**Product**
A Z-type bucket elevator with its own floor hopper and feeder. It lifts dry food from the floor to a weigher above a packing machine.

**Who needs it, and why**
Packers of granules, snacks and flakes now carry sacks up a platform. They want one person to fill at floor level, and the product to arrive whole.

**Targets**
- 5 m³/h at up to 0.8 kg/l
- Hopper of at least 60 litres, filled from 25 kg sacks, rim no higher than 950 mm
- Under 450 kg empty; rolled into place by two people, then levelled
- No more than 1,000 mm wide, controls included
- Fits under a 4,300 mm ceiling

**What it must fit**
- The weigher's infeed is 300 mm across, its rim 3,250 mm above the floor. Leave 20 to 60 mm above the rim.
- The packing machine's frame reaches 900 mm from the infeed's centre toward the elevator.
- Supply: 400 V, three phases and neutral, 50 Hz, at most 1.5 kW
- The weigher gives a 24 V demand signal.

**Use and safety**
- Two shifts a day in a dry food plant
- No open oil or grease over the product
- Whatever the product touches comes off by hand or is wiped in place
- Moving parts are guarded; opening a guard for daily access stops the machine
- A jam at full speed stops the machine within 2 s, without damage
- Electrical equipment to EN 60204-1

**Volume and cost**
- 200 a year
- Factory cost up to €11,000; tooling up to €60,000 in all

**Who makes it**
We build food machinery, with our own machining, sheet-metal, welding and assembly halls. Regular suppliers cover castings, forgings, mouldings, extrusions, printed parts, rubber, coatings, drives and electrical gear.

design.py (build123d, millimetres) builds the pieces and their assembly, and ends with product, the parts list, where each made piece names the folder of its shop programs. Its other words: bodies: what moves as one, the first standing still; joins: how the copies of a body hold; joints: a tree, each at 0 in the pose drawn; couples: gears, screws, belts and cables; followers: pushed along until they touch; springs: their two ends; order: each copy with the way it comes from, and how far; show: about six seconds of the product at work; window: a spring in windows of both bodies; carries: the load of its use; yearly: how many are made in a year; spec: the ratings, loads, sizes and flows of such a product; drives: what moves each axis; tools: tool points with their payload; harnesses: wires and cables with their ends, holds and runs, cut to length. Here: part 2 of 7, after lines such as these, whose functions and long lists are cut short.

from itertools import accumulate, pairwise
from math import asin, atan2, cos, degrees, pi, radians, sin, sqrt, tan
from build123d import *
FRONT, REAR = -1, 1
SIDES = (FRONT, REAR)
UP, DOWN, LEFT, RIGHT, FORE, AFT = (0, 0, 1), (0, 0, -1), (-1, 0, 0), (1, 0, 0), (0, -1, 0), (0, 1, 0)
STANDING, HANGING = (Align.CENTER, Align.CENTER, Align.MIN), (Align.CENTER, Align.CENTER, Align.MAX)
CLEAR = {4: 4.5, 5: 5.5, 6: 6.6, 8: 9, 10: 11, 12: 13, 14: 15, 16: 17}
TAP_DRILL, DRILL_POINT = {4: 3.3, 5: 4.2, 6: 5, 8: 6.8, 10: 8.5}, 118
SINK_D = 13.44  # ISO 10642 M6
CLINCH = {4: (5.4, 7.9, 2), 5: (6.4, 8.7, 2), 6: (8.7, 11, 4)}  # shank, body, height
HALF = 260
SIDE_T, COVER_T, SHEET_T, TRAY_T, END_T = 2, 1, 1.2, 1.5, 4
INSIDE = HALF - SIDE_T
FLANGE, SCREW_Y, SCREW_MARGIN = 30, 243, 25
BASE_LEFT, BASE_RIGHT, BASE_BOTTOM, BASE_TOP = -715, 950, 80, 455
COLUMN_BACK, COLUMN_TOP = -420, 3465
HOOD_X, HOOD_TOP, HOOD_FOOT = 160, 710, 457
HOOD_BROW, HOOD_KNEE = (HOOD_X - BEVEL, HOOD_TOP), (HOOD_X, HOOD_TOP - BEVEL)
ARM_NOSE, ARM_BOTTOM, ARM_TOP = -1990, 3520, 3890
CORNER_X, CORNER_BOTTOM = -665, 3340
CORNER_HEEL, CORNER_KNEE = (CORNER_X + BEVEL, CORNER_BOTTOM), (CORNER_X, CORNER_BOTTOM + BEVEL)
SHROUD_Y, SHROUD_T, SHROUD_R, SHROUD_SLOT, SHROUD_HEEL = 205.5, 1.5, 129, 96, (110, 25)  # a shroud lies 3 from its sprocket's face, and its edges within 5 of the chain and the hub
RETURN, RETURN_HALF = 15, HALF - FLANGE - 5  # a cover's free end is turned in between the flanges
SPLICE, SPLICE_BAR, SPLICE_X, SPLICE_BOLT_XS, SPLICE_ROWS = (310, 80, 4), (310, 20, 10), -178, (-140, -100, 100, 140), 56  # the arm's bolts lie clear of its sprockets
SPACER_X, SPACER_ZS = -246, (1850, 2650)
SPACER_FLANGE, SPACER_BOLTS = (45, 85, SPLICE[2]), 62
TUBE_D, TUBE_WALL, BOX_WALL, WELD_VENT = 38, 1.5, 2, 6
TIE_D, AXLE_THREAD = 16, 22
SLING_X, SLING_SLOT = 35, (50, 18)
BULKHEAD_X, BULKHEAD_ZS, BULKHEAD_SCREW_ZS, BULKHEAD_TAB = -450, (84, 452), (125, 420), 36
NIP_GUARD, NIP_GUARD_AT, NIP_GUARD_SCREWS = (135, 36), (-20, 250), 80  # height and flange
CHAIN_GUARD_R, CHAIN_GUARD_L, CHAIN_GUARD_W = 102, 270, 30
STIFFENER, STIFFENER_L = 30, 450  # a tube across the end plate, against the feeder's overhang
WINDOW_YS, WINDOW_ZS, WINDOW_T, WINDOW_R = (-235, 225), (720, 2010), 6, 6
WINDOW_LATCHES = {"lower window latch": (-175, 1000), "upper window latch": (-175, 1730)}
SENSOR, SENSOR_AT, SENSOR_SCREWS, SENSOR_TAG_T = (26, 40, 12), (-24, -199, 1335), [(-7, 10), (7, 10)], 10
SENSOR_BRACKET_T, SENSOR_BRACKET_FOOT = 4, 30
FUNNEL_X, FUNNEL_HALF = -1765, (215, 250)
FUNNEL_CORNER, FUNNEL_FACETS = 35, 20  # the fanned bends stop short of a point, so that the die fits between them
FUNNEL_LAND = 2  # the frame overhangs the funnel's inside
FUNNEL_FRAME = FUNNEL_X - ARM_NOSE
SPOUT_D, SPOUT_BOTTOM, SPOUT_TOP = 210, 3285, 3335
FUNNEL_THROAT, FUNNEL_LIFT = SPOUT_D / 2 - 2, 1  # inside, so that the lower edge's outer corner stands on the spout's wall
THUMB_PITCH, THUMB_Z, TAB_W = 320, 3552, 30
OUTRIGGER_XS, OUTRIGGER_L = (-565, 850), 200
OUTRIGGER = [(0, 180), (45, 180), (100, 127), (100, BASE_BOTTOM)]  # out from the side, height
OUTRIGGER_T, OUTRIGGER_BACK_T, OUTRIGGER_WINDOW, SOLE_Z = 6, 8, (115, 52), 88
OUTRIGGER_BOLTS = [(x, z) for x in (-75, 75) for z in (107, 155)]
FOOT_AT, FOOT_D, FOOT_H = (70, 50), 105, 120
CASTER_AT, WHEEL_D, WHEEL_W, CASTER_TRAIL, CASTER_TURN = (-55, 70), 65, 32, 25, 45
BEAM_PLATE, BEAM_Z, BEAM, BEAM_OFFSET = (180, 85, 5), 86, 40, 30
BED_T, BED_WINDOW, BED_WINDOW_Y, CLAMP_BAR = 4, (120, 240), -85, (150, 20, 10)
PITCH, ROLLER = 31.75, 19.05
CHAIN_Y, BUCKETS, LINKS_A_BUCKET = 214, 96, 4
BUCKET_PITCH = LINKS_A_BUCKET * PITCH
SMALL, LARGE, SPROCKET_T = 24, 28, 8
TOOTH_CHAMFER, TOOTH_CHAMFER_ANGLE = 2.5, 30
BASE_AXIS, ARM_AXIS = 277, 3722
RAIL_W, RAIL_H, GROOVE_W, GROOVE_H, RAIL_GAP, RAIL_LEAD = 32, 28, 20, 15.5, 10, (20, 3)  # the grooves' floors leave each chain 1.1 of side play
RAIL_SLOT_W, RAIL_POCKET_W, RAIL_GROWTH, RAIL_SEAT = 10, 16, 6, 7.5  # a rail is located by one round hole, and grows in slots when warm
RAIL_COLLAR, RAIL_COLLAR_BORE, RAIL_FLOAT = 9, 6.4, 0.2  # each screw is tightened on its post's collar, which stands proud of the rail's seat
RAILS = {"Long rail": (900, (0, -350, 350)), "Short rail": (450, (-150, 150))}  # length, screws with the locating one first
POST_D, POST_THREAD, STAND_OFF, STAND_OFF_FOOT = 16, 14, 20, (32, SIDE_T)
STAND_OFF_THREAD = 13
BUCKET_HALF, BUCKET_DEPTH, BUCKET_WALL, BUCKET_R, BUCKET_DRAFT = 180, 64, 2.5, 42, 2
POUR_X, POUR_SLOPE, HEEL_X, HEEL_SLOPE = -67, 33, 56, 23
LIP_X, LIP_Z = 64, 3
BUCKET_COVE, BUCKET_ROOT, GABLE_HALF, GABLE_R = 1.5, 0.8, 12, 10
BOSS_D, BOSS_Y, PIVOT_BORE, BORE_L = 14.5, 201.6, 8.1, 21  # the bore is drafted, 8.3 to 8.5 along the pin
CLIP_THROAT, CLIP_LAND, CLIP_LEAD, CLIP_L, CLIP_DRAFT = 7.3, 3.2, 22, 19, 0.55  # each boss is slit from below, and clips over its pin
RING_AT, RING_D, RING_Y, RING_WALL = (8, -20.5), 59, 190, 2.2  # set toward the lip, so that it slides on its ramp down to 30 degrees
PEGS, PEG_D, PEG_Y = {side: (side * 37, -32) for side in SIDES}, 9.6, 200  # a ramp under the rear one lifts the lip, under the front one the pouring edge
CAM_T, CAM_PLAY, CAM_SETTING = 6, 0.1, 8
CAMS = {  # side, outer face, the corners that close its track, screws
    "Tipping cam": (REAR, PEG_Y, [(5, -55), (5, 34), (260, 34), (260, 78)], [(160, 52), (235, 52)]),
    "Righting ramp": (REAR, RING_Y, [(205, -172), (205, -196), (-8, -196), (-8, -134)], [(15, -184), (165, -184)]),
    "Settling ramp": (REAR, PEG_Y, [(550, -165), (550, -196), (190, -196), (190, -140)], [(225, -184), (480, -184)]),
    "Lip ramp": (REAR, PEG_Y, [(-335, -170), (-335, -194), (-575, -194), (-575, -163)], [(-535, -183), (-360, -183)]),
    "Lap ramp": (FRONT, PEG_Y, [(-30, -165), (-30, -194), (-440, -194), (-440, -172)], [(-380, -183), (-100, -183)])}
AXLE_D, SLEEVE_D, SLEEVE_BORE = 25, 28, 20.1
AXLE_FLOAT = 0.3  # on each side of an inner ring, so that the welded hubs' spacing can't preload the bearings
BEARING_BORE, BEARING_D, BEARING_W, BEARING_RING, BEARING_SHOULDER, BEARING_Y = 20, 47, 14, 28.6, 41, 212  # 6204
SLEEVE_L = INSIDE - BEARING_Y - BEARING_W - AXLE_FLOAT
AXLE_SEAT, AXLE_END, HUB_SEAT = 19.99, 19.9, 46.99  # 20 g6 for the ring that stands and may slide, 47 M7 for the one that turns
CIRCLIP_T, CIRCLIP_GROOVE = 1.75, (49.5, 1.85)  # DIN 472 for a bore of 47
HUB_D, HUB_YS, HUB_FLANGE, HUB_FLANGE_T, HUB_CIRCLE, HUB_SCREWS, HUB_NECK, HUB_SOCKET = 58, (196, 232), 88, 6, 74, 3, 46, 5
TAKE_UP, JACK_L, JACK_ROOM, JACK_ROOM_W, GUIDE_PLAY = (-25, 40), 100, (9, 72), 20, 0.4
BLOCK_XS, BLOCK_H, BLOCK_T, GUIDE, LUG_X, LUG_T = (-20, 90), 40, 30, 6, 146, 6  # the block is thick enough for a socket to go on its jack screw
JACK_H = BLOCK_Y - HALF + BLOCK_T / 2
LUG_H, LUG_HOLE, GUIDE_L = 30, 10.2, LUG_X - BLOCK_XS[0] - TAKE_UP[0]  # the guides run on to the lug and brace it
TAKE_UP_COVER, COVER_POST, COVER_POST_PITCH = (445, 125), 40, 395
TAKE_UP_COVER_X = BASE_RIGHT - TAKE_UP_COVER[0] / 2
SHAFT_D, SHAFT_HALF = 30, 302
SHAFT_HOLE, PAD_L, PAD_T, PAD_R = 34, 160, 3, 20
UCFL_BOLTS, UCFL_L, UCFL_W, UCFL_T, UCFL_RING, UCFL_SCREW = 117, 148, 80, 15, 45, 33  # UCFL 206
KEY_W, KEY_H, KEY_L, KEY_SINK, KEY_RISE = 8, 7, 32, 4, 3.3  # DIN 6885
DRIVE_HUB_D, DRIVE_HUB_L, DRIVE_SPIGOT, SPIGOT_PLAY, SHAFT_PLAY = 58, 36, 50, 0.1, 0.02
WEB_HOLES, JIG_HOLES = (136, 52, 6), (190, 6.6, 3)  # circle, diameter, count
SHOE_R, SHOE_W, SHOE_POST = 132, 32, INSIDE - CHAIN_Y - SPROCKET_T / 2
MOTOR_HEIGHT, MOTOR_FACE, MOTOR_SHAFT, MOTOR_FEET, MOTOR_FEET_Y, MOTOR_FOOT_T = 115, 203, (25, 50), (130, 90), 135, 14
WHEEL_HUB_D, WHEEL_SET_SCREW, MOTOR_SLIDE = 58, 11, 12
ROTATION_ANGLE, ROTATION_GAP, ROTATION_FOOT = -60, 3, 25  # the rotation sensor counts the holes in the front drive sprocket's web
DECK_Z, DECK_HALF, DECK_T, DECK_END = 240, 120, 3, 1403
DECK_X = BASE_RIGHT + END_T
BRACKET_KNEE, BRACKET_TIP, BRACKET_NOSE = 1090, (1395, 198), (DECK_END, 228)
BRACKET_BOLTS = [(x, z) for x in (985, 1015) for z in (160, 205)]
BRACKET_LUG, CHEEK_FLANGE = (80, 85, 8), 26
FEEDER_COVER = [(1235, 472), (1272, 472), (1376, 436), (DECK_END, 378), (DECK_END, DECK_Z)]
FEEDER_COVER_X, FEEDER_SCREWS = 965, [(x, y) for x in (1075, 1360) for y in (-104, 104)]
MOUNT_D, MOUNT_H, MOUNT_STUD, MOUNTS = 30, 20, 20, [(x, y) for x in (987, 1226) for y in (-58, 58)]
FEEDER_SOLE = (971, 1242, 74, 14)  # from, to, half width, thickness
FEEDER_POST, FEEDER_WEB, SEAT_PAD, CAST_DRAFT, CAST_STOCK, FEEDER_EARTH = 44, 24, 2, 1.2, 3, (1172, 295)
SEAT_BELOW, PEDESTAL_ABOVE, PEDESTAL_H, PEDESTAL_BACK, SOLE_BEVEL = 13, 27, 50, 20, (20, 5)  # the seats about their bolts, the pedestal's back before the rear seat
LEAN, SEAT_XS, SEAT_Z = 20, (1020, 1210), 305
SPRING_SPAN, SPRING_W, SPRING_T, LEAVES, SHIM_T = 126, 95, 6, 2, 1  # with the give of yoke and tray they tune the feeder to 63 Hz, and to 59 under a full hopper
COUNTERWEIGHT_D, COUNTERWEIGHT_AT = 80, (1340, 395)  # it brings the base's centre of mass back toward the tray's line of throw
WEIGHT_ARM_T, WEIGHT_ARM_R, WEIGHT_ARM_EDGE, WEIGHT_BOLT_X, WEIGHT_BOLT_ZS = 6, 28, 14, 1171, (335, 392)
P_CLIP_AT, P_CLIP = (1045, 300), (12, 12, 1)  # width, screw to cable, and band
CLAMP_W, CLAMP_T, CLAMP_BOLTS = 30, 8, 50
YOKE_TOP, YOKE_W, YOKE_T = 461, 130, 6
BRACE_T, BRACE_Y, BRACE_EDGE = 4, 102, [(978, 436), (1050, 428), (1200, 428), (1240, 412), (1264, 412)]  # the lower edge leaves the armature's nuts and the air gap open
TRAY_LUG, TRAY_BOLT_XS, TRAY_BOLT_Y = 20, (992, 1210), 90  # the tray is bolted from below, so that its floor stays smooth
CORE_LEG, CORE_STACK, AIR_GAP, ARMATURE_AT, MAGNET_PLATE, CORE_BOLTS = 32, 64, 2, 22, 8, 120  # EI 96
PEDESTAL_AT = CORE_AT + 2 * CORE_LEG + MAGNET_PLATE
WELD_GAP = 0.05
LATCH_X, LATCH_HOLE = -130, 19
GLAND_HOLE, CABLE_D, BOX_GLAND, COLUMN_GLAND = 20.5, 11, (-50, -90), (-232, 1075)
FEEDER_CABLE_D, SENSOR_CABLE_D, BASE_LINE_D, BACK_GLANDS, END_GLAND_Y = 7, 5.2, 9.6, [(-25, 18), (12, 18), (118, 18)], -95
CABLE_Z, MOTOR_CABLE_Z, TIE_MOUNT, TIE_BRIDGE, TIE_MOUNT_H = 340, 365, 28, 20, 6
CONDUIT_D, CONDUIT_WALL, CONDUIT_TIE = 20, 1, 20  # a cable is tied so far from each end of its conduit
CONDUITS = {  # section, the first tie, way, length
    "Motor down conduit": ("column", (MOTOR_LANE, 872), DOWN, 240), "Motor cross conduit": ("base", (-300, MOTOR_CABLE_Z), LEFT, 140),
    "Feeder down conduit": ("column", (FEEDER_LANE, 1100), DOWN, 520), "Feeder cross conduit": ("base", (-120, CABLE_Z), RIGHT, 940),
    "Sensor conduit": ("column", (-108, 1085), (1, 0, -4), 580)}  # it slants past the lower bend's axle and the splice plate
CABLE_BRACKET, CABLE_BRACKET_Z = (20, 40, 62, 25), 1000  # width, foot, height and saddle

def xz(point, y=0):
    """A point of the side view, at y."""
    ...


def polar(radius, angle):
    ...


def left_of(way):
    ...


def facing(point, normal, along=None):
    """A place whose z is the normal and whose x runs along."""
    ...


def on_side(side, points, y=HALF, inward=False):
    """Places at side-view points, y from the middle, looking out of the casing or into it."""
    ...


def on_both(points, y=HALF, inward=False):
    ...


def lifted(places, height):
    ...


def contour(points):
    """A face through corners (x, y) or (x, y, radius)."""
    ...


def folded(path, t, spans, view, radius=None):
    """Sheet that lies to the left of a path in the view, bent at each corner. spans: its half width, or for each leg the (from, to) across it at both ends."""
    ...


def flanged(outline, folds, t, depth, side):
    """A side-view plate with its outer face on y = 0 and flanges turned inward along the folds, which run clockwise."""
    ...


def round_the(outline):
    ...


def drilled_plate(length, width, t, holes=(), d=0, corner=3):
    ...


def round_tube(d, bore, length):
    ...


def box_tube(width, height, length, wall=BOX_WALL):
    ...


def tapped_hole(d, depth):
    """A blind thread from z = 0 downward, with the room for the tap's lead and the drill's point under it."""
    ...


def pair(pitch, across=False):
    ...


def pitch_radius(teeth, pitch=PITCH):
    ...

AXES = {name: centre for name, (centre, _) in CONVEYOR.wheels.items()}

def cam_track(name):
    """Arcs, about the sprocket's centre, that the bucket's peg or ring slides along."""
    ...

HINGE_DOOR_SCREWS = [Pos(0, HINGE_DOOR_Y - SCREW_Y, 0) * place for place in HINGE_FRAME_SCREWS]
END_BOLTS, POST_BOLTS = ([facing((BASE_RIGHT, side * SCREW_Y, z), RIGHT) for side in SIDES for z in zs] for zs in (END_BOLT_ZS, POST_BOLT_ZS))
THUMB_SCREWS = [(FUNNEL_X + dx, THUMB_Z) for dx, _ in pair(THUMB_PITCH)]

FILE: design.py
def make_window():
    (near, far), (bottom, top) = WINDOW_YS, WINDOW_ZS
    with BuildPart() as window:
        with BuildSketch(Plane.YZ), Locations((0, -bottom)):
            with Locations(((near + far) / 2, (bottom + top) / 2)):
                RectangleRounded(far - near, top - bottom, WINDOW_R)
            with Locations(*[(p.position.Y, p.position.Z) for p in HINGE_DOOR_SCREWS]):
                Circle(CLEAR[5] / 2, mode=Mode.SUBTRACT)
            with Locations(*WINDOW_LATCHES.values()):
                Circle(LATCH_HOLE / 2, mode=Mode.SUBTRACT)
            with Locations(SENSOR_AT[1:]), Locations(*SENSOR_SCREWS):
                Circle(CLEAR[4] / 2, mode=Mode.SUBTRACT)
        extrude(amount=WINDOW_T)
    return window.part


def make_sensor_bracket():
    """Its origin is under the middle of the interlock sensor."""
    reach = -INSIDE - SENSOR_AT[1]
    with BuildPart() as bracket:
        add(folded([(SENSOR[0] / 2, 0), (reach, 0), (reach, -SENSOR_BRACKET_FOOT)], SENSOR_BRACKET_T, SENSOR[1] / 2, Plane.XZ, radius=5))
        with Locations(*SENSOR_SCREWS):
            Hole(4 / 2, SENSOR_BRACKET_T)
    return bracket.part


ROTATION_Y = CHAIN_Y + SPROCKET_T / 2 + ROTATION_GAP + SENSOR[2]


def make_rotation_bracket():
    """An angle that stands on the side plate by its edge. Its origin is under the middle of the rotation sensor."""
    with BuildPart() as bracket:
        add(folded([(SENSOR[0] / 2, 0), (-ROTATION_FOOT, 0), (-ROTATION_FOOT, ROTATION_Y - INSIDE)], SENSOR_BRACKET_T, SENSOR[1] / 2, Plane.XZ, radius=5))
        with Locations(*SENSOR_SCREWS):
            Hole(4 / 2, SENSOR_BRACKET_T)
    return bracket.part


def make_cable_bracket():
    """It keeps the motor cable's bend between the two rows of buckets. Its origin is on the side plate, under the middle of the saddle."""
    width, foot, height, saddle = CABLE_BRACKET
    step_x, top = -saddle / 2, height - SIDE_T
    with BuildPart() as bracket:
        add(folded([(step_x - foot, 0), (step_x, 0), (step_x, top), (saddle / 2, top)], SIDE_T, width / 2, Plane.XZ))
    return bracket.part


def make_corner_cheek():
    corners = [(COLUMN_BACK - 3, CORNER_BOTTOM, 0), (*CORNER_HEEL, 2), (*CORNER_KNEE, 2), (CORNER_X, COLUMN_TOP - 0.5, 0), (COLUMN_BACK - 0.5, COLUMN_TOP - 0.5, 0), (COLUMN_BACK - 0.5, CORNER_BOTTOM + 3, 0)]
    with BuildPart() as cheek:
        with BuildSketch(Plane.XZ), Locations((-COLUMN_BACK, -CORNER_BOTTOM)):
            add(contour(corners))
        extrude(amount=COVER_T / 2, both=True)
    return cheek.part


def make_end_plate():
    middle = (BASE_BOTTOM + BASE_TOP) / 2
    with BuildPart() as plate:
        add(drilled_plate(2 * HALF, BASE_TOP - BASE_BOTTOM, END_T, [(p.position.Y, p.position.Z - middle) for p in END_BOLTS + POST_BOLTS], CLEAR[8]))
        with Locations((END_GLAND_Y, CABLE_Z - middle)):
            Hole(GLAND_HOLE / 2)
    return plate.part


def make_end_stiffener():
    return box_tube(STIFFENER, STIFFENER, STIFFENER_L)


def make_splice_plate():
    with BuildPart() as plate:
        add(drilled_plate(*SPLICE))
        with Locations(*[(x, y) for x in SPLICE_BOLT_XS for y, _ in pair(SPLICE_ROWS)]):
            Hole(CLEAR[8] / 2)
        with Locations((SPACER_X - SPLICE_X, 0)):
            Hole(WELD_VENT / 2)
        with BuildSketch(), Locations((SLING_X, 0)):
            SlotOverall(*SLING_SLOT, rotation=90)  # takes the shackle by which base and column are lifted
        extrude(amount=SPLICE[2], mode=Mode.SUBTRACT)
    return plate.part


def make_splice_bar():
    return drilled_plate(*SPLICE_BAR, [(x, 0) for x in SPLICE_BOLT_XS], 8)


def make_spacer_pad():
    return drilled_plate(SPLICE_BAR[1], SPACER_FLANGE[1], SPLICE_BAR[2], pair(SPACER_BOLTS, across=True), 8)


def make_bearing_pad():
    """It doubles the side plate under a UCFL 206, and carries the two weld nuts."""
    with BuildPart() as pad:
        add(drilled_plate(PAD_L, UCFL_W, PAD_T, pair(UCFL_BOLTS), CLEAR[14], corner=PAD_R))
        Hole(SHAFT_HOLE / 2)
    return pad.part


def make_spacer_flange():
    with BuildPart() as flange:
        add(drilled_plate(*SPACER_FLANGE, pair(SPACER_BOLTS, across=True), CLEAR[8], corner=10))
        Hole(WELD_VENT / 2)
    return flange.part


def make_spacer_tube():
    return round_tube(TUBE_D, TUBE_D - 2 * TUBE_WALL, 2 * (INSIDE - SPLICE_BAR[2] - SPLICE[2]))


def make_tie_bar():
    with BuildPart() as bar:
        Cylinder(TIE_D / 2, 2 * INSIDE)
        chamfer(bar.edges().filter_by(GeomType.CIRCLE), 0.5)
        with Locations(facing((0, 0, INSIDE), UP), facing((0, 0, -INSIDE), DOWN)):
            add(tapped_hole(10, AXLE_THREAD), mode=Mode.SUBTRACT)
    return bar.part


def make_post(length):
    """A round post, welded on at its foot and tapped M6."""
    with BuildPart() as post:
        Cylinder(POST_D / 2, length, align=STANDING)
        chamfer(post.edges().sort_by(Axis.Z)[-1], 0.5)
        with Locations((0, 0, length)):
            add(tapped_hole(6, min(POST_THREAD, length - 8)), mode=Mode.SUBTRACT)
    return post.part


STAND_OFF_OUTLINE = [(POST_D / 2 - 0.5, STAND_OFF), (POST_D / 2, STAND_OFF - 0.5), (POST_D / 2, STAND_OFF_FOOT[1]), (STAND_OFF_FOOT[0] / 2, STAND_OFF_FOOT[1])]


def make_stand_off():
    """A post tapped M6, on a foot as thin as the sheet that it is welded to."""
    with BuildPart() as stand_off:
        with BuildSketch(Plane.XZ):
            add(contour([(0, 0), (0, STAND_OFF), *STAND_OFF_OUTLINE, (STAND_OFF_FOOT[0] / 2, 0)]))
        revolve(axis=Axis.Z)
        with Locations((0, 0, STAND_OFF)):
            add(tapped_hole(6, STAND_OFF_THREAD), mode=Mode.SUBTRACT)
    return stand_off.part


RAIL_POST_H = STAND_OFF + RAIL_SEAT + RAIL_FLOAT


def make_rail_post():
    """A stand-off with a collar that passes through the rail, so that the screw clamps steel and no plastic."""
    with BuildPart() as post:
        add(make_stand_off())
        with Locations((0, 0, STAND_OFF)):
            add(round_tube(RAIL_COLLAR, RAIL_COLLAR_BORE, RAIL_POST_H - STAND_OFF))
            Cone(0, RAIL_COLLAR_BORE / 2, RAIL_COLLAR_BORE / 2 / tan(radians(DRILL_POINT / 2)), align=HANGING, mode=Mode.SUBTRACT)
    return post.part


def make_rail(name):
    (length, screws), (lead, flare) = RAILS[name], RAIL_LEAD
    with BuildPart() as rail:
        Box(length, RAIL_W, RAIL_H, align=STANDING)
        with BuildSketch(Plane.XY.offset(RAIL_H)):
            Rectangle(length, GROOVE_W)
            with PolarLocations(length / 2, 2):  # lead-in for the rollers
                add(contour([(0, -GROOVE_W / 2 - flare), (0, GROOVE_W / 2 + flare), (-lead, GROOVE_W / 2), (-lead, -GROOVE_W / 2)]))
        extrude(amount=-GROOVE_H, mode=Mode.SUBTRACT)
        for width, floor, xs in ((RAIL_POCKET_W, RAIL_SEAT, screws), (RAIL_SLOT_W, 0, screws[1:])):
            with BuildSketch(Plane.XY.offset(floor)), Locations(*[(x, 0) for x in xs]):
                SlotCenterToCenter(RAIL_GROWTH, width)
            extrude(amount=RAIL_H, mode=Mode.SUBTRACT)
        with Locations((screws[0], 0)):
            Hole(RAIL_SLOT_W / 2)
    return rail.part


def make_conduit(name):
    return round_tube(CONDUIT_D, CONDUIT_D - 2 * CONDUIT_WALL, CONDUITS[name][-1])


def make_motor_bulkhead():
    """It parts the motor's room from the buckets'; only the chain's guard and the motor's conduit pass it. Its origin is on the floor, and its x runs to the rear."""
    (bottom, top), edge, seat = BULKHEAD_ZS, INSIDE - 1, INSIDE - STAND_OFF
    passes = {FRONT: (INSIDE - CONDUIT_D - 2, MOTOR_CABLE_Z, CONDUIT_D + 4), REAR: (INSIDE - CHAIN_GUARD_W - 5, BASE_AXIS, 2 * CHAIN_GUARD_R + 6)}
    outline, folds = [], [((-RETURN_HALF, top), (RETURN_HALF, top))]
    for side in SIDES:
        low, high = ((seat, z, BULKHEAD_TAB) for z in BULKHEAD_SCREW_ZS)
        notches = [[(side * y, z + dz) for y, dz in ((edge, -size / 2), (depth, -size / 2), (depth, size / 2), (edge, size / 2))] for depth, z, size in (low, passes[side], high)]
        outline += [(side * edge, bottom), *sum(notches, []), (side * edge, top)][::-side]
        folds += [tuple(notch[1:3][::-side]) for notch in notches[::2]]
    with BuildPart() as bulkhead:
        add(flanged(outline, folds, COVER_T, FLANGE, REAR))
        with Locations(*[facing((side * seat, -BULKHEAD_TAB / 2, z), (side, 0, 0)) for side in SIDES for z in BULKHEAD_SCREW_ZS]):
            Hole(CLEAR[6] / 2, 2 * COVER_T)
    return bulkhead.part


def make_nip_guard():
    """A bulkhead between the strands, which keeps hands in the open base from the drive sprockets."""
    (height, flange), half = NIP_GUARD, INSIDE - STAND_OFF
    with BuildPart() as guard:
        add(folded([(flange / 2, half), (-flange / 2, half), (-flange / 2, -half), (flange / 2, -half)], COVER_T, height / 2, Plane.XY))
        with Locations(*on_both(pair(NIP_GUARD_SCREWS, across=True), half)):
            Hole(CLEAR[6] / 2, 2 * COVER_T)
    return guard.part


def make_nip_shroud():
    """A wall in the hood, which covers a sprocket of the lower bend and the wedge where the chain runs on to it; its heel stands square to the chain.
    Its origin is the sprocket's axis; its slot passes over the hub as the hood goes on, square to its bevel."""
    (brow, top), (front, knee), (_, foot) = ((x, z - AXES["lower bend"][1]) for x, z in (HOOD_BROW, HOOD_KNEE, (HOOD_X, HOOD_FOOT)))
    (heel, heel_h), edge = SHROUD_HEEL, -SHROUD_R
    with BuildPart() as shroud:
        with BuildSketch() as outline:
            add(contour([(edge, edge, SHROUD_R), (edge, top, SHROUD_R / 2), (brow, top, COVER_T), (front, knee, COVER_T), (front, foot), (heel, edge + heel_h, 5), (heel, edge, 3)]))
            with Locations(polar(edge, 45)):
                SlotCenterToCenter(2 * SHROUD_R, SHROUD_SLOT, rotation=45, mode=Mode.SUBTRACT)
            fillet(outline.vertices().sort_by(Axis((0, 0, 0), (1, 1, 0)))[:2], 3)
        extrude(amount=SHROUD_T / 2, both=True)
    return shroud.part


def make_chain_guard():
    """A band round the chain wheel and along both strands of the motor chain, about the drive shaft's axis."""
    with BuildPart() as guard:
        with BuildSketch():
            for radius, mode in ((CHAIN_GUARD_R + SHEET_T, Mode.ADD), (CHAIN_GUARD_R, Mode.SUBTRACT)):
                Circle(radius, mode=mode)
                Rectangle(CHAIN_GUARD_L, 2 * radius, align=(Align.MAX, Align.CENTER), mode=mode)
        extrude(amount=CHAIN_GUARD_W)
    return guard.part


# ======== Funnel

def funnel_ribs():
    """The bend lines of half the funnel, inside, from seam to seam: (top, bottom) about the middle of the spout's top."""
    height, step = ARM_BOTTOM - SIDE_T - SPOUT_TOP - WELD_GAP, 360 / FUNNEL_FACETS
    stretch, (long, wide) = 1 / cos(radians(step / 2)), FUNNEL_HALF
    angles = [step * (k + 0.5) for k in range(FUNNEL_FACETS // 2)]
    bends = [(Vector((long - FUNNEL_CORNER) * (1 if a < 90 else -1), wide - FUNNEL_CORNER, height) + polar(FUNNEL_CORNER * stretch, a), polar(FUNNEL_THROAT * stretch, a)) for a in angles]
    ribs = [(Vector(long, 0, height), Vector(FUNNEL_THROAT, 0)), *bends, (Vector(-long, 0, height), Vector(-FUNNEL_THROAT, 0))]
    return [(top, bottom + (0, 0, FUNNEL_LIFT)) for top, bottom in ribs]


def make_funnel_half():
    """Square to round, its corners fanned on the brake."""
    ribs = funnel_ribs()
    normals = [(b[1] - a[1]).cross(a[0] - a[1]).normalized() for a, b in pairwise(ribs)]
    edges = [ribs[0]]
    with BuildPart() as half:
        for rib, (before, after) in zip(ribs[1:], pairwise(normals)):
            axis = [point - (before + after) * (SHEET_T / (1 + before.dot(after))) for point in rib]
            edges += [[point + out * SHEET_T for point in axis] for out in (before, after)]
            section = Face(Wire.make_polygon([*edges[-2], *(point + before * SHEET_T for point in edges[-2][::-1])]))
            add(Solid.revolve(section, before.get_angle(after), Axis(axis[0], before.cross(after))))
        edges.append(ribs[-1])
        for start, end, out in zip(edges[0::2], edges[1::2], normals):
            extrude(Face(Wire.make_polygon([*start, *end[::-1]])), SHEET_T, dir=out)
    return half.part


def make_funnel_frame():
    tab = THUMB_Z - ARM_BOTTOM + TAB_W / 2
    with BuildPart() as frame:
        with BuildSketch():
            RectangleRounded(2 * FUNNEL_FRAME, 2 * INSIDE, 5)
        extrude(amount=-SIDE_T)
        with Locations(*pair(THUMB_PITCH)):
            add(folded([(HALF, tab), (HALF, 0), (-HALF, 0), (-HALF, tab)], SIDE_T, TAB_W / 2, Plane.YZ))
        with BuildSketch():
            RectangleRounded(*(2 * (half - FUNNEL_LAND) for half in FUNNEL_HALF), FUNNEL_CORNER)
        extrude(amount=-SIDE_T, mode=Mode.SUBTRACT)
        with Locations((-FUNNEL_X, 0, -ARM_BOTTOM)), Locations(*on_both(THUMB_SCREWS)):
            Hole(CLEAR[6] / 2, 2 * SIDE_T)
    return frame.part


def make_spout():
    return round_tube(SPOUT_D, SPOUT_D - 2 * SHEET_T, SPOUT_TOP - SPOUT_BOTTOM)


# ======== Outriggers and floor beams. An outrigger's pieces have their origin on the floor under the middle of its back, with y outward.

OUTRIGGER_IN = OUTRIGGER_L - 2 * SIDE_T


def make_outrigger_shell():
    with BuildPart() as shell:
        add(folded(OUTRIGGER[::-1], SIDE_T, OUTRIGGER_IN / 2, Plane.YZ))
    return shell.part


def make_outrigger_cheek():
    first, brow, knee, last = OUTRIGGER
    with BuildPart() as cheek:
        with BuildSketch(Plane.YZ):
            add(contour([first, (*brow, 2 * SIDE_T), (*knee, 2 * SIDE_T), last, (0, BASE_BOTTOM)]))
        extrude(amount=SIDE_T / 2, both=True)
    return cheek.part


def make_outrigger_back():
    with BuildPart() as back:
        with BuildSketch(Plane.XZ):
            with Locations((0, BASE_BOTTOM)):
                Rectangle(OUTRIGGER_IN, OUTRIGGER[0][1] - SIDE_T - BASE_BOTTOM, align=(Align.CENTER, Align.MIN))
            with Locations(*OUTRIGGER_BOLTS):
                Circle(8 / 2, mode=Mode.SUBTRACT)
            with Locations((0, sum(z for _, z in OUTRIGGER_BOLTS) / len(OUTRIGGER_BOLTS))):
                RectangleRounded(*OUTRIGGER_WINDOW, 10, mode=Mode.SUBTRACT)
        extrude(amount=-OUTRIGGER_BACK_T)
    return back.part


def make_outrigger_sole():
    """Its origin is the middle of its back edge; it is turned over for the other hand."""
    with BuildPart() as sole:
        with BuildSketch():
            Rectangle(OUTRIGGER_IN, OUTRIGGER[-1][0] - SIDE_T - OUTRIGGER_BACK_T, align=(Align.CENTER, Align.MIN))
            with Locations((0, -OUTRIGGER_BACK_T)), Locations(FOOT_AT, CASTER_AT):
                Circle(CLEAR[16] / 2, mode=Mode.SUBTRACT)
        extrude(amount=OUTRIGGER_T / 2, both=True)
    return sole.part


def make_beam_plate():
    return drilled_plate(*BEAM_PLATE, [(x, z - BEAM_Z - BEAM_PLATE[1] / 2) for x, z in OUTRIGGER_BOLTS], CLEAR[8])


def make_floor_beam():
    return box_tube(BEAM, BEAM, 2 * (INSIDE - BEAM_PLATE[2]))


def make_motor_bed():
    half = BEAM_PLATE[0] / 2
    with BuildPart() as bed:
        add(folded([(half, -BEAM), (half, 0), (-half, 0), (-half, -BEAM)], BED_T, INSIDE - BEAM_PLATE[2], Plane.XZ, radius=5))
        with BuildSketch():
            with Locations((0, MOTOR_FEET_Y)), GridLocations(*MOTOR_FEET, 2, 2):
                SlotCenterToCenter(MOTOR_SLIDE, CLEAR[10])  # the motor slides to tighten its chain
            with Locations((0, BED_WINDOW_Y)):
                RectangleRounded(*BED_WINDOW, 20)
        extrude(amount=-BED_T, mode=Mode.SUBTRACT)
    return bed.part


def make_motor_clamp_bar():
    """It slides under the bed with the motor, whose bolts are worked from above."""
    return drilled_plate(*CLAMP_BAR, pair(MOTOR_FEET[0]), 10)


# ======== Bucket and cams

def between_ends(half):
    """All that lies between a bucket's two drafted ends, which are so far from its middle at the pivot's height."""
    reach, lean = 2 * BUCKET_PITCH, 2 * BUCKET_PITCH * tan(radians(BUCKET_DRAFT))
    with BuildPart() as wedge:
        with BuildSketch(Plane.YZ):
            add(contour([(-half - lean, reach), (-half + lean, -reach), (half - lean, -reach), (half + lean, reach)]))
        extrude(amount=reach, both=True)
    return wedge.part


def bucket_section(wall, top):
    """The bucket's outside, or with a wall the room in it, up to a height."""
    depth = BUCKET_DEPTH - wall
    pour, heel = (tan(radians(a)) for a in (POUR_SLOPE, HEEL_SLOPE))
    left, right = POUR_X + wall / cos(radians(POUR_SLOPE)), HEEL_X - wall / cos(radians(HEEL_SLOPE))
    return contour([(left - top * pour, top), (left + depth * pour, -depth, BUCKET_R - wall), (right - depth * heel, -depth, BUCKET_R - wall), (right + top * heel, top)])


def bucket_room(top):
    with BuildPart() as room:
        with BuildSketch(Plane.XZ):
            add(bucket_section(BUCKET_WALL, top))
        extrude(amount=BOSS_Y, both=True)
        add(between_ends(BUCKET_HALF - BUCKET_WALL), mode=Mode.INTERSECT)
        fillet(room.edges().filter_by(lambda edge: abs(edge.center().Y) > 1 and edge.center().Z < top - 1), BUCKET_COVE)
    return room.part


def on_pegs(y):
    return [place for side, peg in PEGS.items() for place in on_side(side, [peg], y)]


def clip_slot():
    """The way by which a pin enters a boss: a lead-in, and a throat that is narrower than the pin. It runs from the boss's face along z."""
    throat, reach = CLIP_THROAT / 2, BOSS_D / 2 + 1
    mouth = throat + (reach - CLIP_LAND) * tan(radians(CLIP_LEAD))
    with BuildPart() as slot:
        with BuildSketch():
            add(contour([(0, -throat), (CLIP_LAND, -throat), (reach, -mouth), (reach, mouth), (CLIP_LAND, throat), (0, throat)]))
        extrude(amount=CLIP_L, taper=CLIP_DRAFT)
    return slot.part


def make_bucket():
    root, gable, rim = BUCKET_HALF - BUCKET_WALL, RING_AT[1] + RING_D / 2 + 2, LIP_Z + BUCKET_WALL
    with BuildPart() as bucket:
        with BuildSketch(Plane.XZ):
            add(bucket_section(0, 2 * gable))
            with Locations((RING_AT[0], 0)):  # the rim rises round the pivot and the ring
                add(contour([(-BUCKET_PITCH, 0), (-RING_D / 2, 0), (-GABLE_HALF, gable, GABLE_R), (GABLE_HALF, gable, GABLE_R), (RING_D / 2, rim), (BUCKET_PITCH, rim),
                             (BUCKET_PITCH, 3 * gable), (-BUCKET_PITCH, 3 * gable)]), mode=Mode.SUBTRACT)
            add(contour([(HEEL_X, LIP_Z), (LIP_X, LIP_Z, 1), (LIP_X, rim, 1), (HEEL_X, rim)]))  # the lip, which laps the next bucket's pouring edge
        extrude(amount=BOSS_Y, both=True)
        add(between_ends(BUCKET_HALF), mode=Mode.INTERSECT)
        with Locations(*[facing(xz(RING_AT, side * root), (0, side, 0), -xz(RING_AT)) for side in SIDES]):
            Cone(RING_D / 2, RING_D / 2 - 0.15, RING_Y - root, align=STANDING)
            Cone(RING_D / 2 - RING_WALL, RING_D / 2 - RING_WALL + 0.15, RING_Y - root, align=STANDING, mode=Mode.SUBTRACT)
        with BuildSketch(Plane.XZ), Locations(RING_AT):
            Circle(RING_D / 2 - 1)
        add(extrude(amount=BOSS_Y, both=True, mode=Mode.PRIVATE) & between_ends(BUCKET_HALF))  # the end walls inside the rings
        with Locations(*on_both([(0, 0)], root)):
            Cone(BOSS_D / 2, BOSS_D / 2 - 0.4, BOSS_Y - root, align=STANDING)
        with Locations(*on_pegs(root)):
            Cone(PEG_D / 2 + 0.1, PEG_D / 2 - 0.15, PEG_Y - root, align=STANDING)
        fillet(bucket.faces().filter_by(GeomType.CONE).edges().filter_by(GeomType.ELLIPSE), BUCKET_ROOT)  # the roots of rings, bosses and pegs
        add(bucket_room(2 * gable), mode=Mode.SUBTRACT)
        with Locations(*on_both([(0, 0)], BOSS_Y)):
            Cone(PIVOT_BORE / 2, PIVOT_BORE / 2 + 0.2, BORE_L, align=HANGING, mode=Mode.SUBTRACT)
        with Locations(*[facing((0, side * BOSS_Y, 0), (0, -side, 0), DOWN) for side in SIDES]):
            add(clip_slot(), mode=Mode.SUBTRACT)
        with Locations(*on_pegs(PEG_Y)):
            Cone(PEG_D / 2 - BUCKET_WALL, PEG_D / 2 - BUCKET_WALL + 0.22, PEG_Y - BUCKET_HALF + 1, align=HANGING, mode=Mode.SUBTRACT)
    return bucket.part


def cam_plate(name):
    """A cam's origin is its sprocket's axis, on the face toward the buckets."""
    side, _, corners, _ = CAMS[name]
    track = cam_track(name)
    with BuildPart() as plate:
        with BuildSketch(Plane.XZ):
            with BuildLine():
                for start, middle, end in track:
                    if (middle - start).cross(end - start).length < 0.01:  # a dwell
                        Line(start, end)
                    else:
                        ThreePointArc(start, middle, end)
                Polyline(track[-1][-1], *corners, track[0][0])
            make_face()
        extrude(amount=CAM_T, dir=(0, side, 0))
    return plate.part


def make_tipping_cam():
    with BuildPart() as cam:
        add(cam_plate("Tipping cam"))
        with BuildSketch(Plane.XZ):
            with Locations((HUB_D / 2, 0)):
                SlotCenterToCenter(HUB_D, HUB_D + 10)  # hooks round the head idler's hub
            with Locations(*CAMS["Tipping cam"][3]):
                SlotCenterToCenter(CAM_SETTING, CLEAR[6])
        extrude(amount=-CAM_T, mode=Mode.SUBTRACT)
    return cam.part


def make_ramp(name):
    side, _, _, screws = CAMS[name]
    with BuildPart() as ramp:
        add(cam_plate(name))
        with Locations(*on_side(side, screws, 0, inward=True)):
            CounterSinkHole(CLEAR[6] / 2, SINK_D / 2, counter_sink_angle=90)
    return ramp.part


# ======== Sprockets, idlers and drive shaft

def tooth_arcs(teeth, pitch, roller):
    """ISO 606 gaps, the first on the x axis: flank, seat, flank and tip for each tooth, as arcs through three points."""
    radius, seat, flank = pitch_radius(teeth, pitch), 0.505 * roller + 0.069 * roller ** (1 / 3), 0.12 * roller * (teeth + 2)
    half_seat, tip = 66 - 45 / teeth, radius + 0.55 * (pitch - roller)
    gap = Vector(radius, 0)
    centre = gap + polar(seat + flank, 180 - half_seat)
    sweep = next(a / 10 for a in range(900) if (centre + polar(flank, a / 10 - half_seat)).length >= tip)
    rising = [centre + polar(flank, sweep * share - half_seat) for share in (0, 0.5, 1)]
    falling = [Vector(p.X, -p.Y) for p in rising[::-1]]
    one = [falling, [falling[-1], gap - Vector(seat, 0), rising[0]], rising,
           [rising[-1], polar(rising[-1].length, 180 / teeth), falling[0].rotate(Axis.Z, 360 / teeth)]]
    return [[p.rotate(Axis.Z, 360 * k / teeth) for p in arc] for k in range(teeth) for arc in one]


def toothed(teeth, pitch, roller):
    return Face(Wire([Edge.make_three_point_arc(*arc) for arc in tooth_arcs(teeth, pitch, roller)]))


def tip_radius(teeth):
    return tooth_arcs(teeth, PITCH, ROLLER)[-1][1].length


def sprocket_blank(teeth, bore):
    with BuildPart() as plate:
        with BuildSketch():
            add(toothed(teeth, PITCH, ROLLER))
            Circle(bore / 2, mode=Mode.SUBTRACT)
        extrude(amount=SPROCKET_T / 2, both=True)
    return plate.part

def tooth_chamfers(teeth):
    """What is cut from both sides of the tips, so that they find their way between the link plates."""
    slope, face = tan(radians(TOOTH_CHAMFER_ANGLE)), SPROCKET_T / 2
    start, end = tip_radius(teeth) - TOOTH_CHAMFER / slope, tip_radius(teeth) + 1
    with BuildPart() as rings:
        with BuildSketch(Plane.XZ):
            add(contour([(start - 1, face + slope), (end, face - (end - start) * slope), (end, face + slope)]))
            mirror(about=Plane.XZ)
        revolve(axis=Axis.Z)
    return rings.part


def make_idler_sprocket(teeth):
    with BuildPart() as sprocket:
        add(sprocket_blank(teeth, HUB_D))
        add(tooth_chamfers(teeth), mode=Mode.SUBTRACT)
        with PolarLocations(HUB_CIRCLE / 2, HUB_SCREWS):
            Hole(CLEAR[6] / 2)
    return sprocket.part


def hub_outline():
    """The idler hub's outside and inside as (radius, z), both from the bearing's end to the tube's."""
    inner, outer, shoulder = (y - CHAIN_Y for y in (*HUB_YS, BEARING_Y))
    face, back = -SPROCKET_T / 2, -SPROCKET_T / 2 - HUB_FLANGE_T
    spigot, seat, socket, stop = (HUB_D - SPIGOT_PLAY) / 2, HUB_SEAT / 2, TUBE_D / 2 + 0.1, TUBE_D / 2 - TUBE_WALL
    return ([(spigot - 1, outer), (spigot, outer - 1), (spigot, face), (HUB_FLANGE / 2, face), (HUB_FLANGE / 2, back), (HUB_NECK / 2, back), (HUB_NECK / 2, inner)],
            [(seat + 0.5, outer), (seat, outer - 1), (seat, shoulder), (BEARING_SHOULDER / 2, shoulder), (BEARING_SHOULDER / 2, face), (stop, face),
             (stop, inner + HUB_SOCKET), (socket, inner + HUB_SOCKET), (socket, inner)])


HUB_OUTSIDE, HUB_INSIDE = hub_outline()
HUB_HOLES = [polar(HUB_CIRCLE / 2, 360 * k / HUB_SCREWS) for k in range(HUB_SCREWS)]


def make_idler_hub():
    """Its origin is in the chain's middle plane. The bearing's outer ring lies between a shoulder and a circlip."""
    with BuildPart() as hub:
        with BuildSketch(Plane.XZ):
            add(contour(HUB_OUTSIDE + HUB_INSIDE[::-1]))
        revolve(axis=Axis.Z)
        with Locations((0, 0, BEARING_Y + BEARING_W - CHAIN_Y)):
            Cylinder(CIRCLIP_GROOVE[0] / 2, CIRCLIP_GROOVE[1], align=STANDING, mode=Mode.SUBTRACT)
        with PolarLocations(HUB_CIRCLE / 2, HUB_SCREWS):
            Hole(6 / 2)
    return hub.part


def make_idler_tube():
    return round_tube(TUBE_D, TUBE_D - 2 * TUBE_WALL, 2 * (HUB_YS[0] + HUB_SOCKET))


def axle_end():
    """The outline of an axle's end as (radius, distance from the middle), inward: a free diameter, a lead-in, and the 6204's seat."""
    seat, shoulder = BEARING_Y + BEARING_W, BEARING_Y - AXLE_FLOAT
    return [(AXLE_END / 2 - 1, INSIDE), (AXLE_END / 2, INSIDE - 1), (AXLE_END / 2, seat + 1), (AXLE_SEAT / 2, seat), (AXLE_SEAT / 2, shoulder), (AXLE_D / 2, shoulder)]


def make_idler_axle():
    with BuildPart() as axle:
        with BuildSketch(Plane.XZ):
            add(contour([(0, 0), (0, INSIDE), *axle_end(), (AXLE_D / 2, 0)]))
            mirror(about=Plane.XZ)
        revolve(axis=Axis.Z)
        with Locations(facing((0, 0, INSIDE), UP), facing((0, 0, -INSIDE), DOWN)):
            add(tapped_hole(10, AXLE_THREAD), mode=Mode.SUBTRACT)
    return axle.part


def make_axle_sleeve():
    return round_tube(SLEEVE_D, SLEEVE_BORE, SLEEVE_L)


DRIVE_HUB_Y = CHAIN_Y + SPROCKET_T / 2 - DRIVE_HUB_L / 2
WHEEL_HUB_YS = (CHAIN_Y + SPROCKET_T / 2, INSIDE - PAD_T - 3)
KEY_YS = (-DRIVE_HUB_Y, DRIVE_HUB_Y, sum(WHEEL_HUB_YS) / 2)


def keyed_bore(d):
    with BuildSketch() as bore:
        Circle(d / 2)
        Rectangle(d / 2 + KEY_RISE, KEY_W, align=(Align.MIN, Align.CENTER))
    return bore.sketch


def key_seat(d, z):
    """The floor of a keyway on a shaft along z."""
    return facing((d / 2 - KEY_SINK, 0, z), RIGHT, UP)


def make_drive_shaft():
    with BuildPart() as shaft:
        Cylinder((SHAFT_D - SHAFT_PLAY) / 2, 2 * SHAFT_HALF)
        chamfer(shaft.edges().filter_by(GeomType.CIRCLE), 1.5)
        with BuildSketch(*[Plane(key_seat(SHAFT_D, -y)) for y in KEY_YS]):  # in line, so that both chains run in step
            SlotOverall(KEY_L, KEY_W)
        extrude(amount=KEY_H, mode=Mode.SUBTRACT)
    return shaft.part


def drive_sprocket_blank(bore):
    with BuildPart() as blank:
        add(sprocket_blank(SMALL, bore))
        for (circle, d, count), start in ((WEB_HOLES, 180 / WEB_HOLES[2]), (JIG_HOLES, 0)):  # the jig's pins set the teeth in line with the keyway for welding
            with PolarLocations(circle / 2, count, start):
                Hole(d / 2)
    return blank.part


def make_drive_sprocket():
    with BuildPart() as sprocket:
        add(drive_sprocket_blank(DRIVE_SPIGOT))
        add(tooth_chamfers(SMALL), mode=Mode.SUBTRACT)
    return sprocket.part


def make_drive_hub():
    with BuildPart() as hub:
        Cylinder((DRIVE_SPIGOT - SPIGOT_PLAY) / 2, DRIVE_HUB_L)
        with Locations((0, 0, -SPROCKET_T / 2)):
            Cylinder(DRIVE_HUB_D / 2, DRIVE_HUB_L - SPROCKET_T)
        Hole(SHAFT_D / 2)
        rims = hub.edges().filter_by(GeomType.CIRCLE).group_by(Axis.Z)
        chamfer(rims[0] + rims[-1], 1)
        extrude(keyed_bore(SHAFT_D), DRIVE_HUB_L, both=True, mode=Mode.SUBTRACT)
        with Locations(facing((DRIVE_HUB_D / 2, 0, -SPROCKET_T / 2), RIGHT)):
            Hole(6 / 2, DRIVE_HUB_D / 2)
    return hub.part


SHOE_SCREWS = [Pos(polar(SHOE_R + SHOE_W / 2, angle)) for angle in (0, 90)]


def make_keeper_shoe():
    """It follows the chain's quarter turn round a drive sprocket, so that the rollers can't climb the teeth."""
    outer, (lead, flare) = SHOE_R + SHOE_W, RAIL_LEAD
    with BuildPart() as shoe:
        with BuildSketch():
            with BuildLine():
                for radius in (SHOE_R, outer):
                    CenterArc((0, 0), radius, 0, 90)
                Polyline((SHOE_R, 0), (SHOE_R + flare, -lead), (outer, -lead), (outer, 0))
                Polyline((0, SHOE_R), (-lead, SHOE_R + flare), (-lead, outer), (0, outer))
            make_face()
        extrude(amount=SPROCKET_T, dir=UP)
        with Locations(*lifted(SHOE_SCREWS, SPROCKET_T)):
            CounterSinkHole(CLEAR[6] / 2, SINK_D / 2, counter_sink_angle=90)
    return shoe.part


# ======== Take-up

def make_take_up_block():
    """Its origin is the tail axle's bolt."""
    start, end = BLOCK_XS
    with BuildPart() as block:
        with Locations((start, 0)):
            Box(end - start, BLOCK_H, BLOCK_T, align=(Align.MIN, Align.CENTER, Align.MIN))
        Hole(CLEAR[10] / 2)
        with BuildSketch(), Locations((sum(JACK_ROOM) / 2, 0)):
            SlotOverall(JACK_ROOM[1] - JACK_ROOM[0], JACK_ROOM_W)  # room for the jack screw's tip
        extrude(amount=BLOCK_T, mode=Mode.SUBTRACT)
        with Locations(facing((end, 0, BLOCK_T / 2), RIGHT)):
            Hole(10 / 2, end - JACK_ROOM[1] + JACK_ROOM_W / 2)
    return block.part


def make_take_up_guide():
    with BuildPart() as guide:
        Box(GUIDE_L, GUIDE, 2 * GUIDE, align=STANDING)
    return guide.part


def make_take_up_lug():
    with BuildPart() as lug:
        Box(LUG_T, BLOCK_H + 2 * GUIDE, LUG_H, align=(Align.MIN, Align.CENTER, Align.MIN))
        with Locations(facing((0, 0, JACK_H), RIGHT)):
            Hole(LUG_HOLE / 2)
    return lug.part


TAKE_UP_POSTS = [(TAKE_UP_COVER_X + dx, BASE_AXIS + BLOCK_H / 2) for dx, _ in pair(COVER_POST_PITCH)]


def make_take_up_cover():
    x, z = (size / 2 for size in TAKE_UP_COVER)
    outline = [(-x, -z), (-x, z), (x, z), (x, -z)]
    with BuildPart() as cover:
        add(flanged(outline, round_the(outline), COVER_T, COVER_POST + COVER_T - 0.5, FRONT))
        with Locations((-TAKE_UP_COVER_X, 0, -BASE_AXIS)), Locations(*on_side(FRONT, TAKE_UP_POSTS, 0)):
            Hole(CLEAR[6] / 2, 2 * COVER_T)
    return cover.part


# ======== Feeder

SPRING_WAY = Vector(sin(radians(LEAN)), 0, cos(radians(LEAN)))
THROW = Vector(-cos(radians(LEAN)), 0, sin(radians(LEAN)))
SEATS = [facing((x, 0, SEAT_Z), THROW * way, SPRING_WAY) for x, way in zip(SEAT_XS, (1, -1))]
FEEDER_Z = DECK_Z + MOUNT_H
FEEDER_EARTH_SEATS = on_both([FEEDER_EARTH], FEEDER_SOLE[2])  # for the cable's core, and for the strap to the tray


def on_lean(x, z):
    """The side-view point at height z of the leaning line that crosses the lower clamps' height at x."""
    return (x + (z - SEAT_Z) * tan(radians(LEAN)), z)


WEIGHT_BOLTS = [on_lean(WEIGHT_BOLT_X, z) for z in WEIGHT_BOLT_ZS]
P_CLIP_SEAT = facing(xz(P_CLIP_AT, -FEEDER_SOLE[2]), FORE)


def on_magnet_axis(depth):
    """A place so far behind the front spring's upper seat, looking backward."""
    return SEATS[0] * Pos(SPRING_SPAN, 0, -depth) * Rot(180, 0, 0)


def make_feeder_bracket():
    drop = BASE_BOTTOM - DECK_Z
    with BuildPart() as bracket:
        add(folded([(DECK_HALF, drop), (DECK_HALF, 0), (-DECK_HALF, 0), (-DECK_HALF, drop)], DECK_T, [((0, DECK_END - DECK_X),) * 2] * 3, Plane.YZ, radius=4))
        with BuildSketch(Plane.XZ), Locations((-DECK_X, -DECK_Z)):
            add(contour([(BRACKET_KNEE, BASE_BOTTOM), BRACKET_TIP, BRACKET_NOSE, (DECK_END, BASE_BOTTOM)]))
        extrude(amount=DECK_HALF, both=True, mode=Mode.SUBTRACT)
        with Locations((-DECK_X, 0, 0)):
            with Locations(*MOUNTS):
                Hole(CLEAR[8] / 2, 2 * DECK_T)
            with Locations(*FEEDER_SCREWS):
                Hole(CLEAR[5] / 2, 2 * DECK_T)
            with Locations((0, 0, -DECK_Z)), Locations(*on_both(BRACKET_BOLTS, DECK_HALF)):
                Hole(CLEAR[8] / 2, 2 * DECK_T)
    return bracket.part


BRACKET_LUG_AT = (DECK_X + BRACKET_LUG[0] / 2, sum(z for _, z in BRACKET_BOLTS) / 4)


def make_bracket_lug():
    return drilled_plate(*BRACKET_LUG, [(x - BRACKET_LUG_AT[0], z - BRACKET_LUG_AT[1]) for x, z in BRACKET_BOLTS], 8)


def make_feeder_cover():
    with BuildPart() as cover:
        add(folded([(x - DECK_END, z - DECK_Z) for x, z in FEEDER_COVER[::-1]], SHEET_T, DECK_HALF - SHEET_T, Plane.XZ))
    return cover.part


def make_feeder_cheek(side):
    outline = [(FEEDER_COVER_X, DECK_Z), (FEEDER_COVER_X, FEEDER_COVER[0][1]), *FEEDER_COVER[1:]]
    with BuildPart() as cheek:
        with Locations((-DECK_END, 0, -DECK_Z)):
            add(flanged(outline, [(outline[-1], outline[0])], SHEET_T, CHEEK_FLANGE, side))
        with Locations((-DECK_END, -side * DECK_HALF, 0)), Locations(*FEEDER_SCREWS):
            Hole(CLINCH[5][0] / 2, 2 * SHEET_T)
    return cheek.part


def feeder_casting():
    """The feeder's base with stock on its sole and its three seats; it is drafted both ways from its middle plane."""
    start, end, half, sole = FEEDER_SOLE
    slant, drop = 1 / cos(radians(LEAN)), half * tan(radians(CAST_DRAFT)) + CAST_STOCK
    front, rear, face = (*SEAT_XS, SEAT_XS[0] + PEDESTAL_AT * slant)
    floor, web, shoulder, crown = FEEDER_Z + sole, FEEDER_Z + FEEDER_WEB, SEAT_Z + CLAMP_W / 2 + 2, on_magnet_axis(PEDESTAL_AT).position.Z + PEDESTAL_ABOVE

    def seat(x, out, foot, low, top):
        """Up a leaning face, and over its raised seat."""
        wall, pad = x - out * SEAT_PAD * slant, x + out * drop * slant
        return [(*on_lean(wall, foot), 4), (*on_lean(wall, low - 5), 2), on_lean(pad, low), (*on_lean(pad, top), 3)]

    outline = [(start, FEEDER_Z - drop, 3), (start, floor, 4), *seat(front, -1, floor, SEAT_Z - SEAT_BELOW, shoulder),
               (*on_lean(front + FEEDER_POST, shoulder), 6), (*on_lean(front + FEEDER_POST, web), 10), *seat(face, -1, web, crown - PEDESTAL_H, crown),
               (*on_lean(rear - PEDESTAL_BACK, crown), 8), (*on_lean(rear - PEDESTAL_BACK, shoulder), 6), *seat(rear, 1, floor, SEAT_Z - SEAT_BELOW, shoulder)[::-1],
               (end - SOLE_BEVEL[0], floor, 10), (end, floor - SOLE_BEVEL[1], 4), (end, FEEDER_Z - drop, 3)]
    with BuildPart() as casting:
        with BuildSketch(Plane.XZ), Locations((-front, -FEEDER_Z)):
            add(contour(outline))
        extrude(amount=half)
        draft(casting.faces().filter_by(lambda side: abs(side.normal_at().Y) < 0.5), Plane.XZ, CAST_DRAFT)
        mirror(about=Plane.XZ)
    return casting.part


def feeder_seats():
    """The places, on the feeder's base, of both spring seats and the magnet's, each with the pitch of its two bolts."""
    return [(Pos(-SEAT_XS[0], 0, -FEEDER_Z) * place, pitch) for place, pitch in zip([*SEATS, on_magnet_axis(PEDESTAL_AT) * Rot(180, 0, 0)], (CLAMP_BOLTS, CLAMP_BOLTS, CORE_BOLTS))]


def feeder_threads():
    """The blind threads of the feeder's base: place, size and depth."""
    in_the_sides = [(seat, 6, 14) for seat in (*FEEDER_EARTH_SEATS, P_CLIP_SEAT)] + [(seat, 8, 14) for seat in on_both(WEIGHT_BOLTS, FEEDER_SOLE[2])]
    return ([(seat * Pos(0, y), 8, 22) for seat, pitch in feeder_seats() for y, _ in pair(pitch)]
            + [(Pos(-SEAT_XS[0], 0, -FEEDER_Z) * seat, d, depth) for seat, d, depth in in_the_sides])


def make_feeder_base():
    """Its origin is on the sole, under the front spring's lower clamp."""
    with BuildPart() as base:
        add(feeder_casting())
        split(bisect_by=Plane.XY)
        with Locations(*[seat * Pos(12, 0) for seat, _ in feeder_seats()[:2]]):
            Box(64, 4 * FEEDER_SOLE[2], 10, align=STANDING, mode=Mode.SUBTRACT)
        with Locations(feeder_seats()[2][0]):
            Box(80, 4 * FEEDER_SOLE[2], 10, align=STANDING, mode=Mode.SUBTRACT)
        for place, d, depth in feeder_threads():
            with Locations(place):
                add(tapped_hole(d, depth), mode=Mode.SUBTRACT)
        with Locations((-SEAT_XS[0], 0, 0)), Locations(*MOUNTS):
            Hole(8 / 2, FEEDER_SOLE[3])
    return base.part


def make_counterweight():
    with BuildPart() as weight:
        Cylinder(COUNTERWEIGHT_D / 2, 2 * FEEDER_SOLE[2])
    return weight.part


def make_weight_arm():
    """It reaches from the base's pedestal past the rear springs. Its origin is the counterweight's axis."""
    low, high = (Vector(*bolt) - Vector(*COUNTERWEIGHT_AT) for bolt in WEIGHT_BOLTS)
    along, end = (high - low).normalized() * WEIGHT_ARM_EDGE, WEIGHT_ARM_R
    across = left_of(along) * WEIGHT_ARM_EDGE
    corners = [(corner.X, corner.Y, 8) for corner in (high + along + across, low - along + across, low - along - across)]
    with BuildPart() as arm:
        with BuildSketch():
            add(contour([*corners, (end, -end, 20), (end, end, 20)]))
            with Locations(low, high):
                Circle(CLEAR[8] / 2, mode=Mode.SUBTRACT)
        extrude(amount=WEIGHT_ARM_T / 2, both=True)
    return arm.part


def make_leaf_spring():
    return drilled_plate(SPRING_SPAN + CLAMP_W, SPRING_W, SPRING_T, [(x, y) for x, _ in pair(SPRING_SPAN) for y, _ in pair(CLAMP_BOLTS)], CLEAR[8])


def make_spring_shim():
    return drilled_plate(CLAMP_W, SPRING_W, SHIM_T, pair(CLAMP_BOLTS, across=True), CLEAR[8])


def make_spring_clamp():
    return drilled_plate(CLAMP_W, SPRING_W, CLAMP_T, pair(CLAMP_BOLTS, across=True), CLEAR[8])


def make_spring_yoke():
    """Its origin is on its top, over the front spring's lower clamp. The armature's rods slide through it, and their nuts set the air gap."""
    front, rear = SEAT_XS
    toe = SEAT_Z + (SPRING_SPAN - CLAMP_W / 2) * cos(radians(LEAN))
    with BuildPart() as yoke:
        with Locations((-front, 0, -YOKE_TOP)):
            add(folded([on_lean(rear, toe), on_lean(rear, YOKE_TOP), on_lean(front, YOKE_TOP), on_lean(front, toe)], YOKE_T, YOKE_W / 2, Plane.XZ, radius=9))
            with Locations(*SEATS), Locations((SPRING_SPAN, 0)), Locations(*pair(CLAMP_BOLTS, across=True)):
                Hole(CLEAR[8] / 2, YOKE_T + 1)
    return yoke.part


def make_yoke_brace(side):
    """An angle that is welded across an open side of the yoke, to its top and both legs, and reaches forward under the tray. Its origin is the yoke's."""
    (start, _), (end, bottom) = BRACE_EDGE[0], BRACE_EDGE[-1]
    with BuildPart() as brace:
        with Locations((-SEAT_XS[0], 0, -YOKE_TOP)):
            add(folded([(BRACE_Y, YOKE_TOP), (YOKE_W / 2, YOKE_TOP), (YOKE_W / 2, bottom)], BRACE_T, [((start, end),) * 2] * 2, Plane.YZ, radius=5))
        with BuildSketch(Plane.XZ), Locations((-SEAT_XS[0], -YOKE_TOP)):
            add(contour([*BRACE_EDGE[:-1], (start, bottom)]))
        extrude(amount=BRACE_Y, both=True, mode=Mode.SUBTRACT)
        with Locations(*[(x - SEAT_XS[0], TRAY_BOLT_Y) for x in TRAY_BOLT_XS]):
            Hole(CLEAR[8] / 2, BRACE_T)
        if side == FRONT:
            mirror(about=Plane.XZ, mode=Mode.REPLACE)
    return brace.part
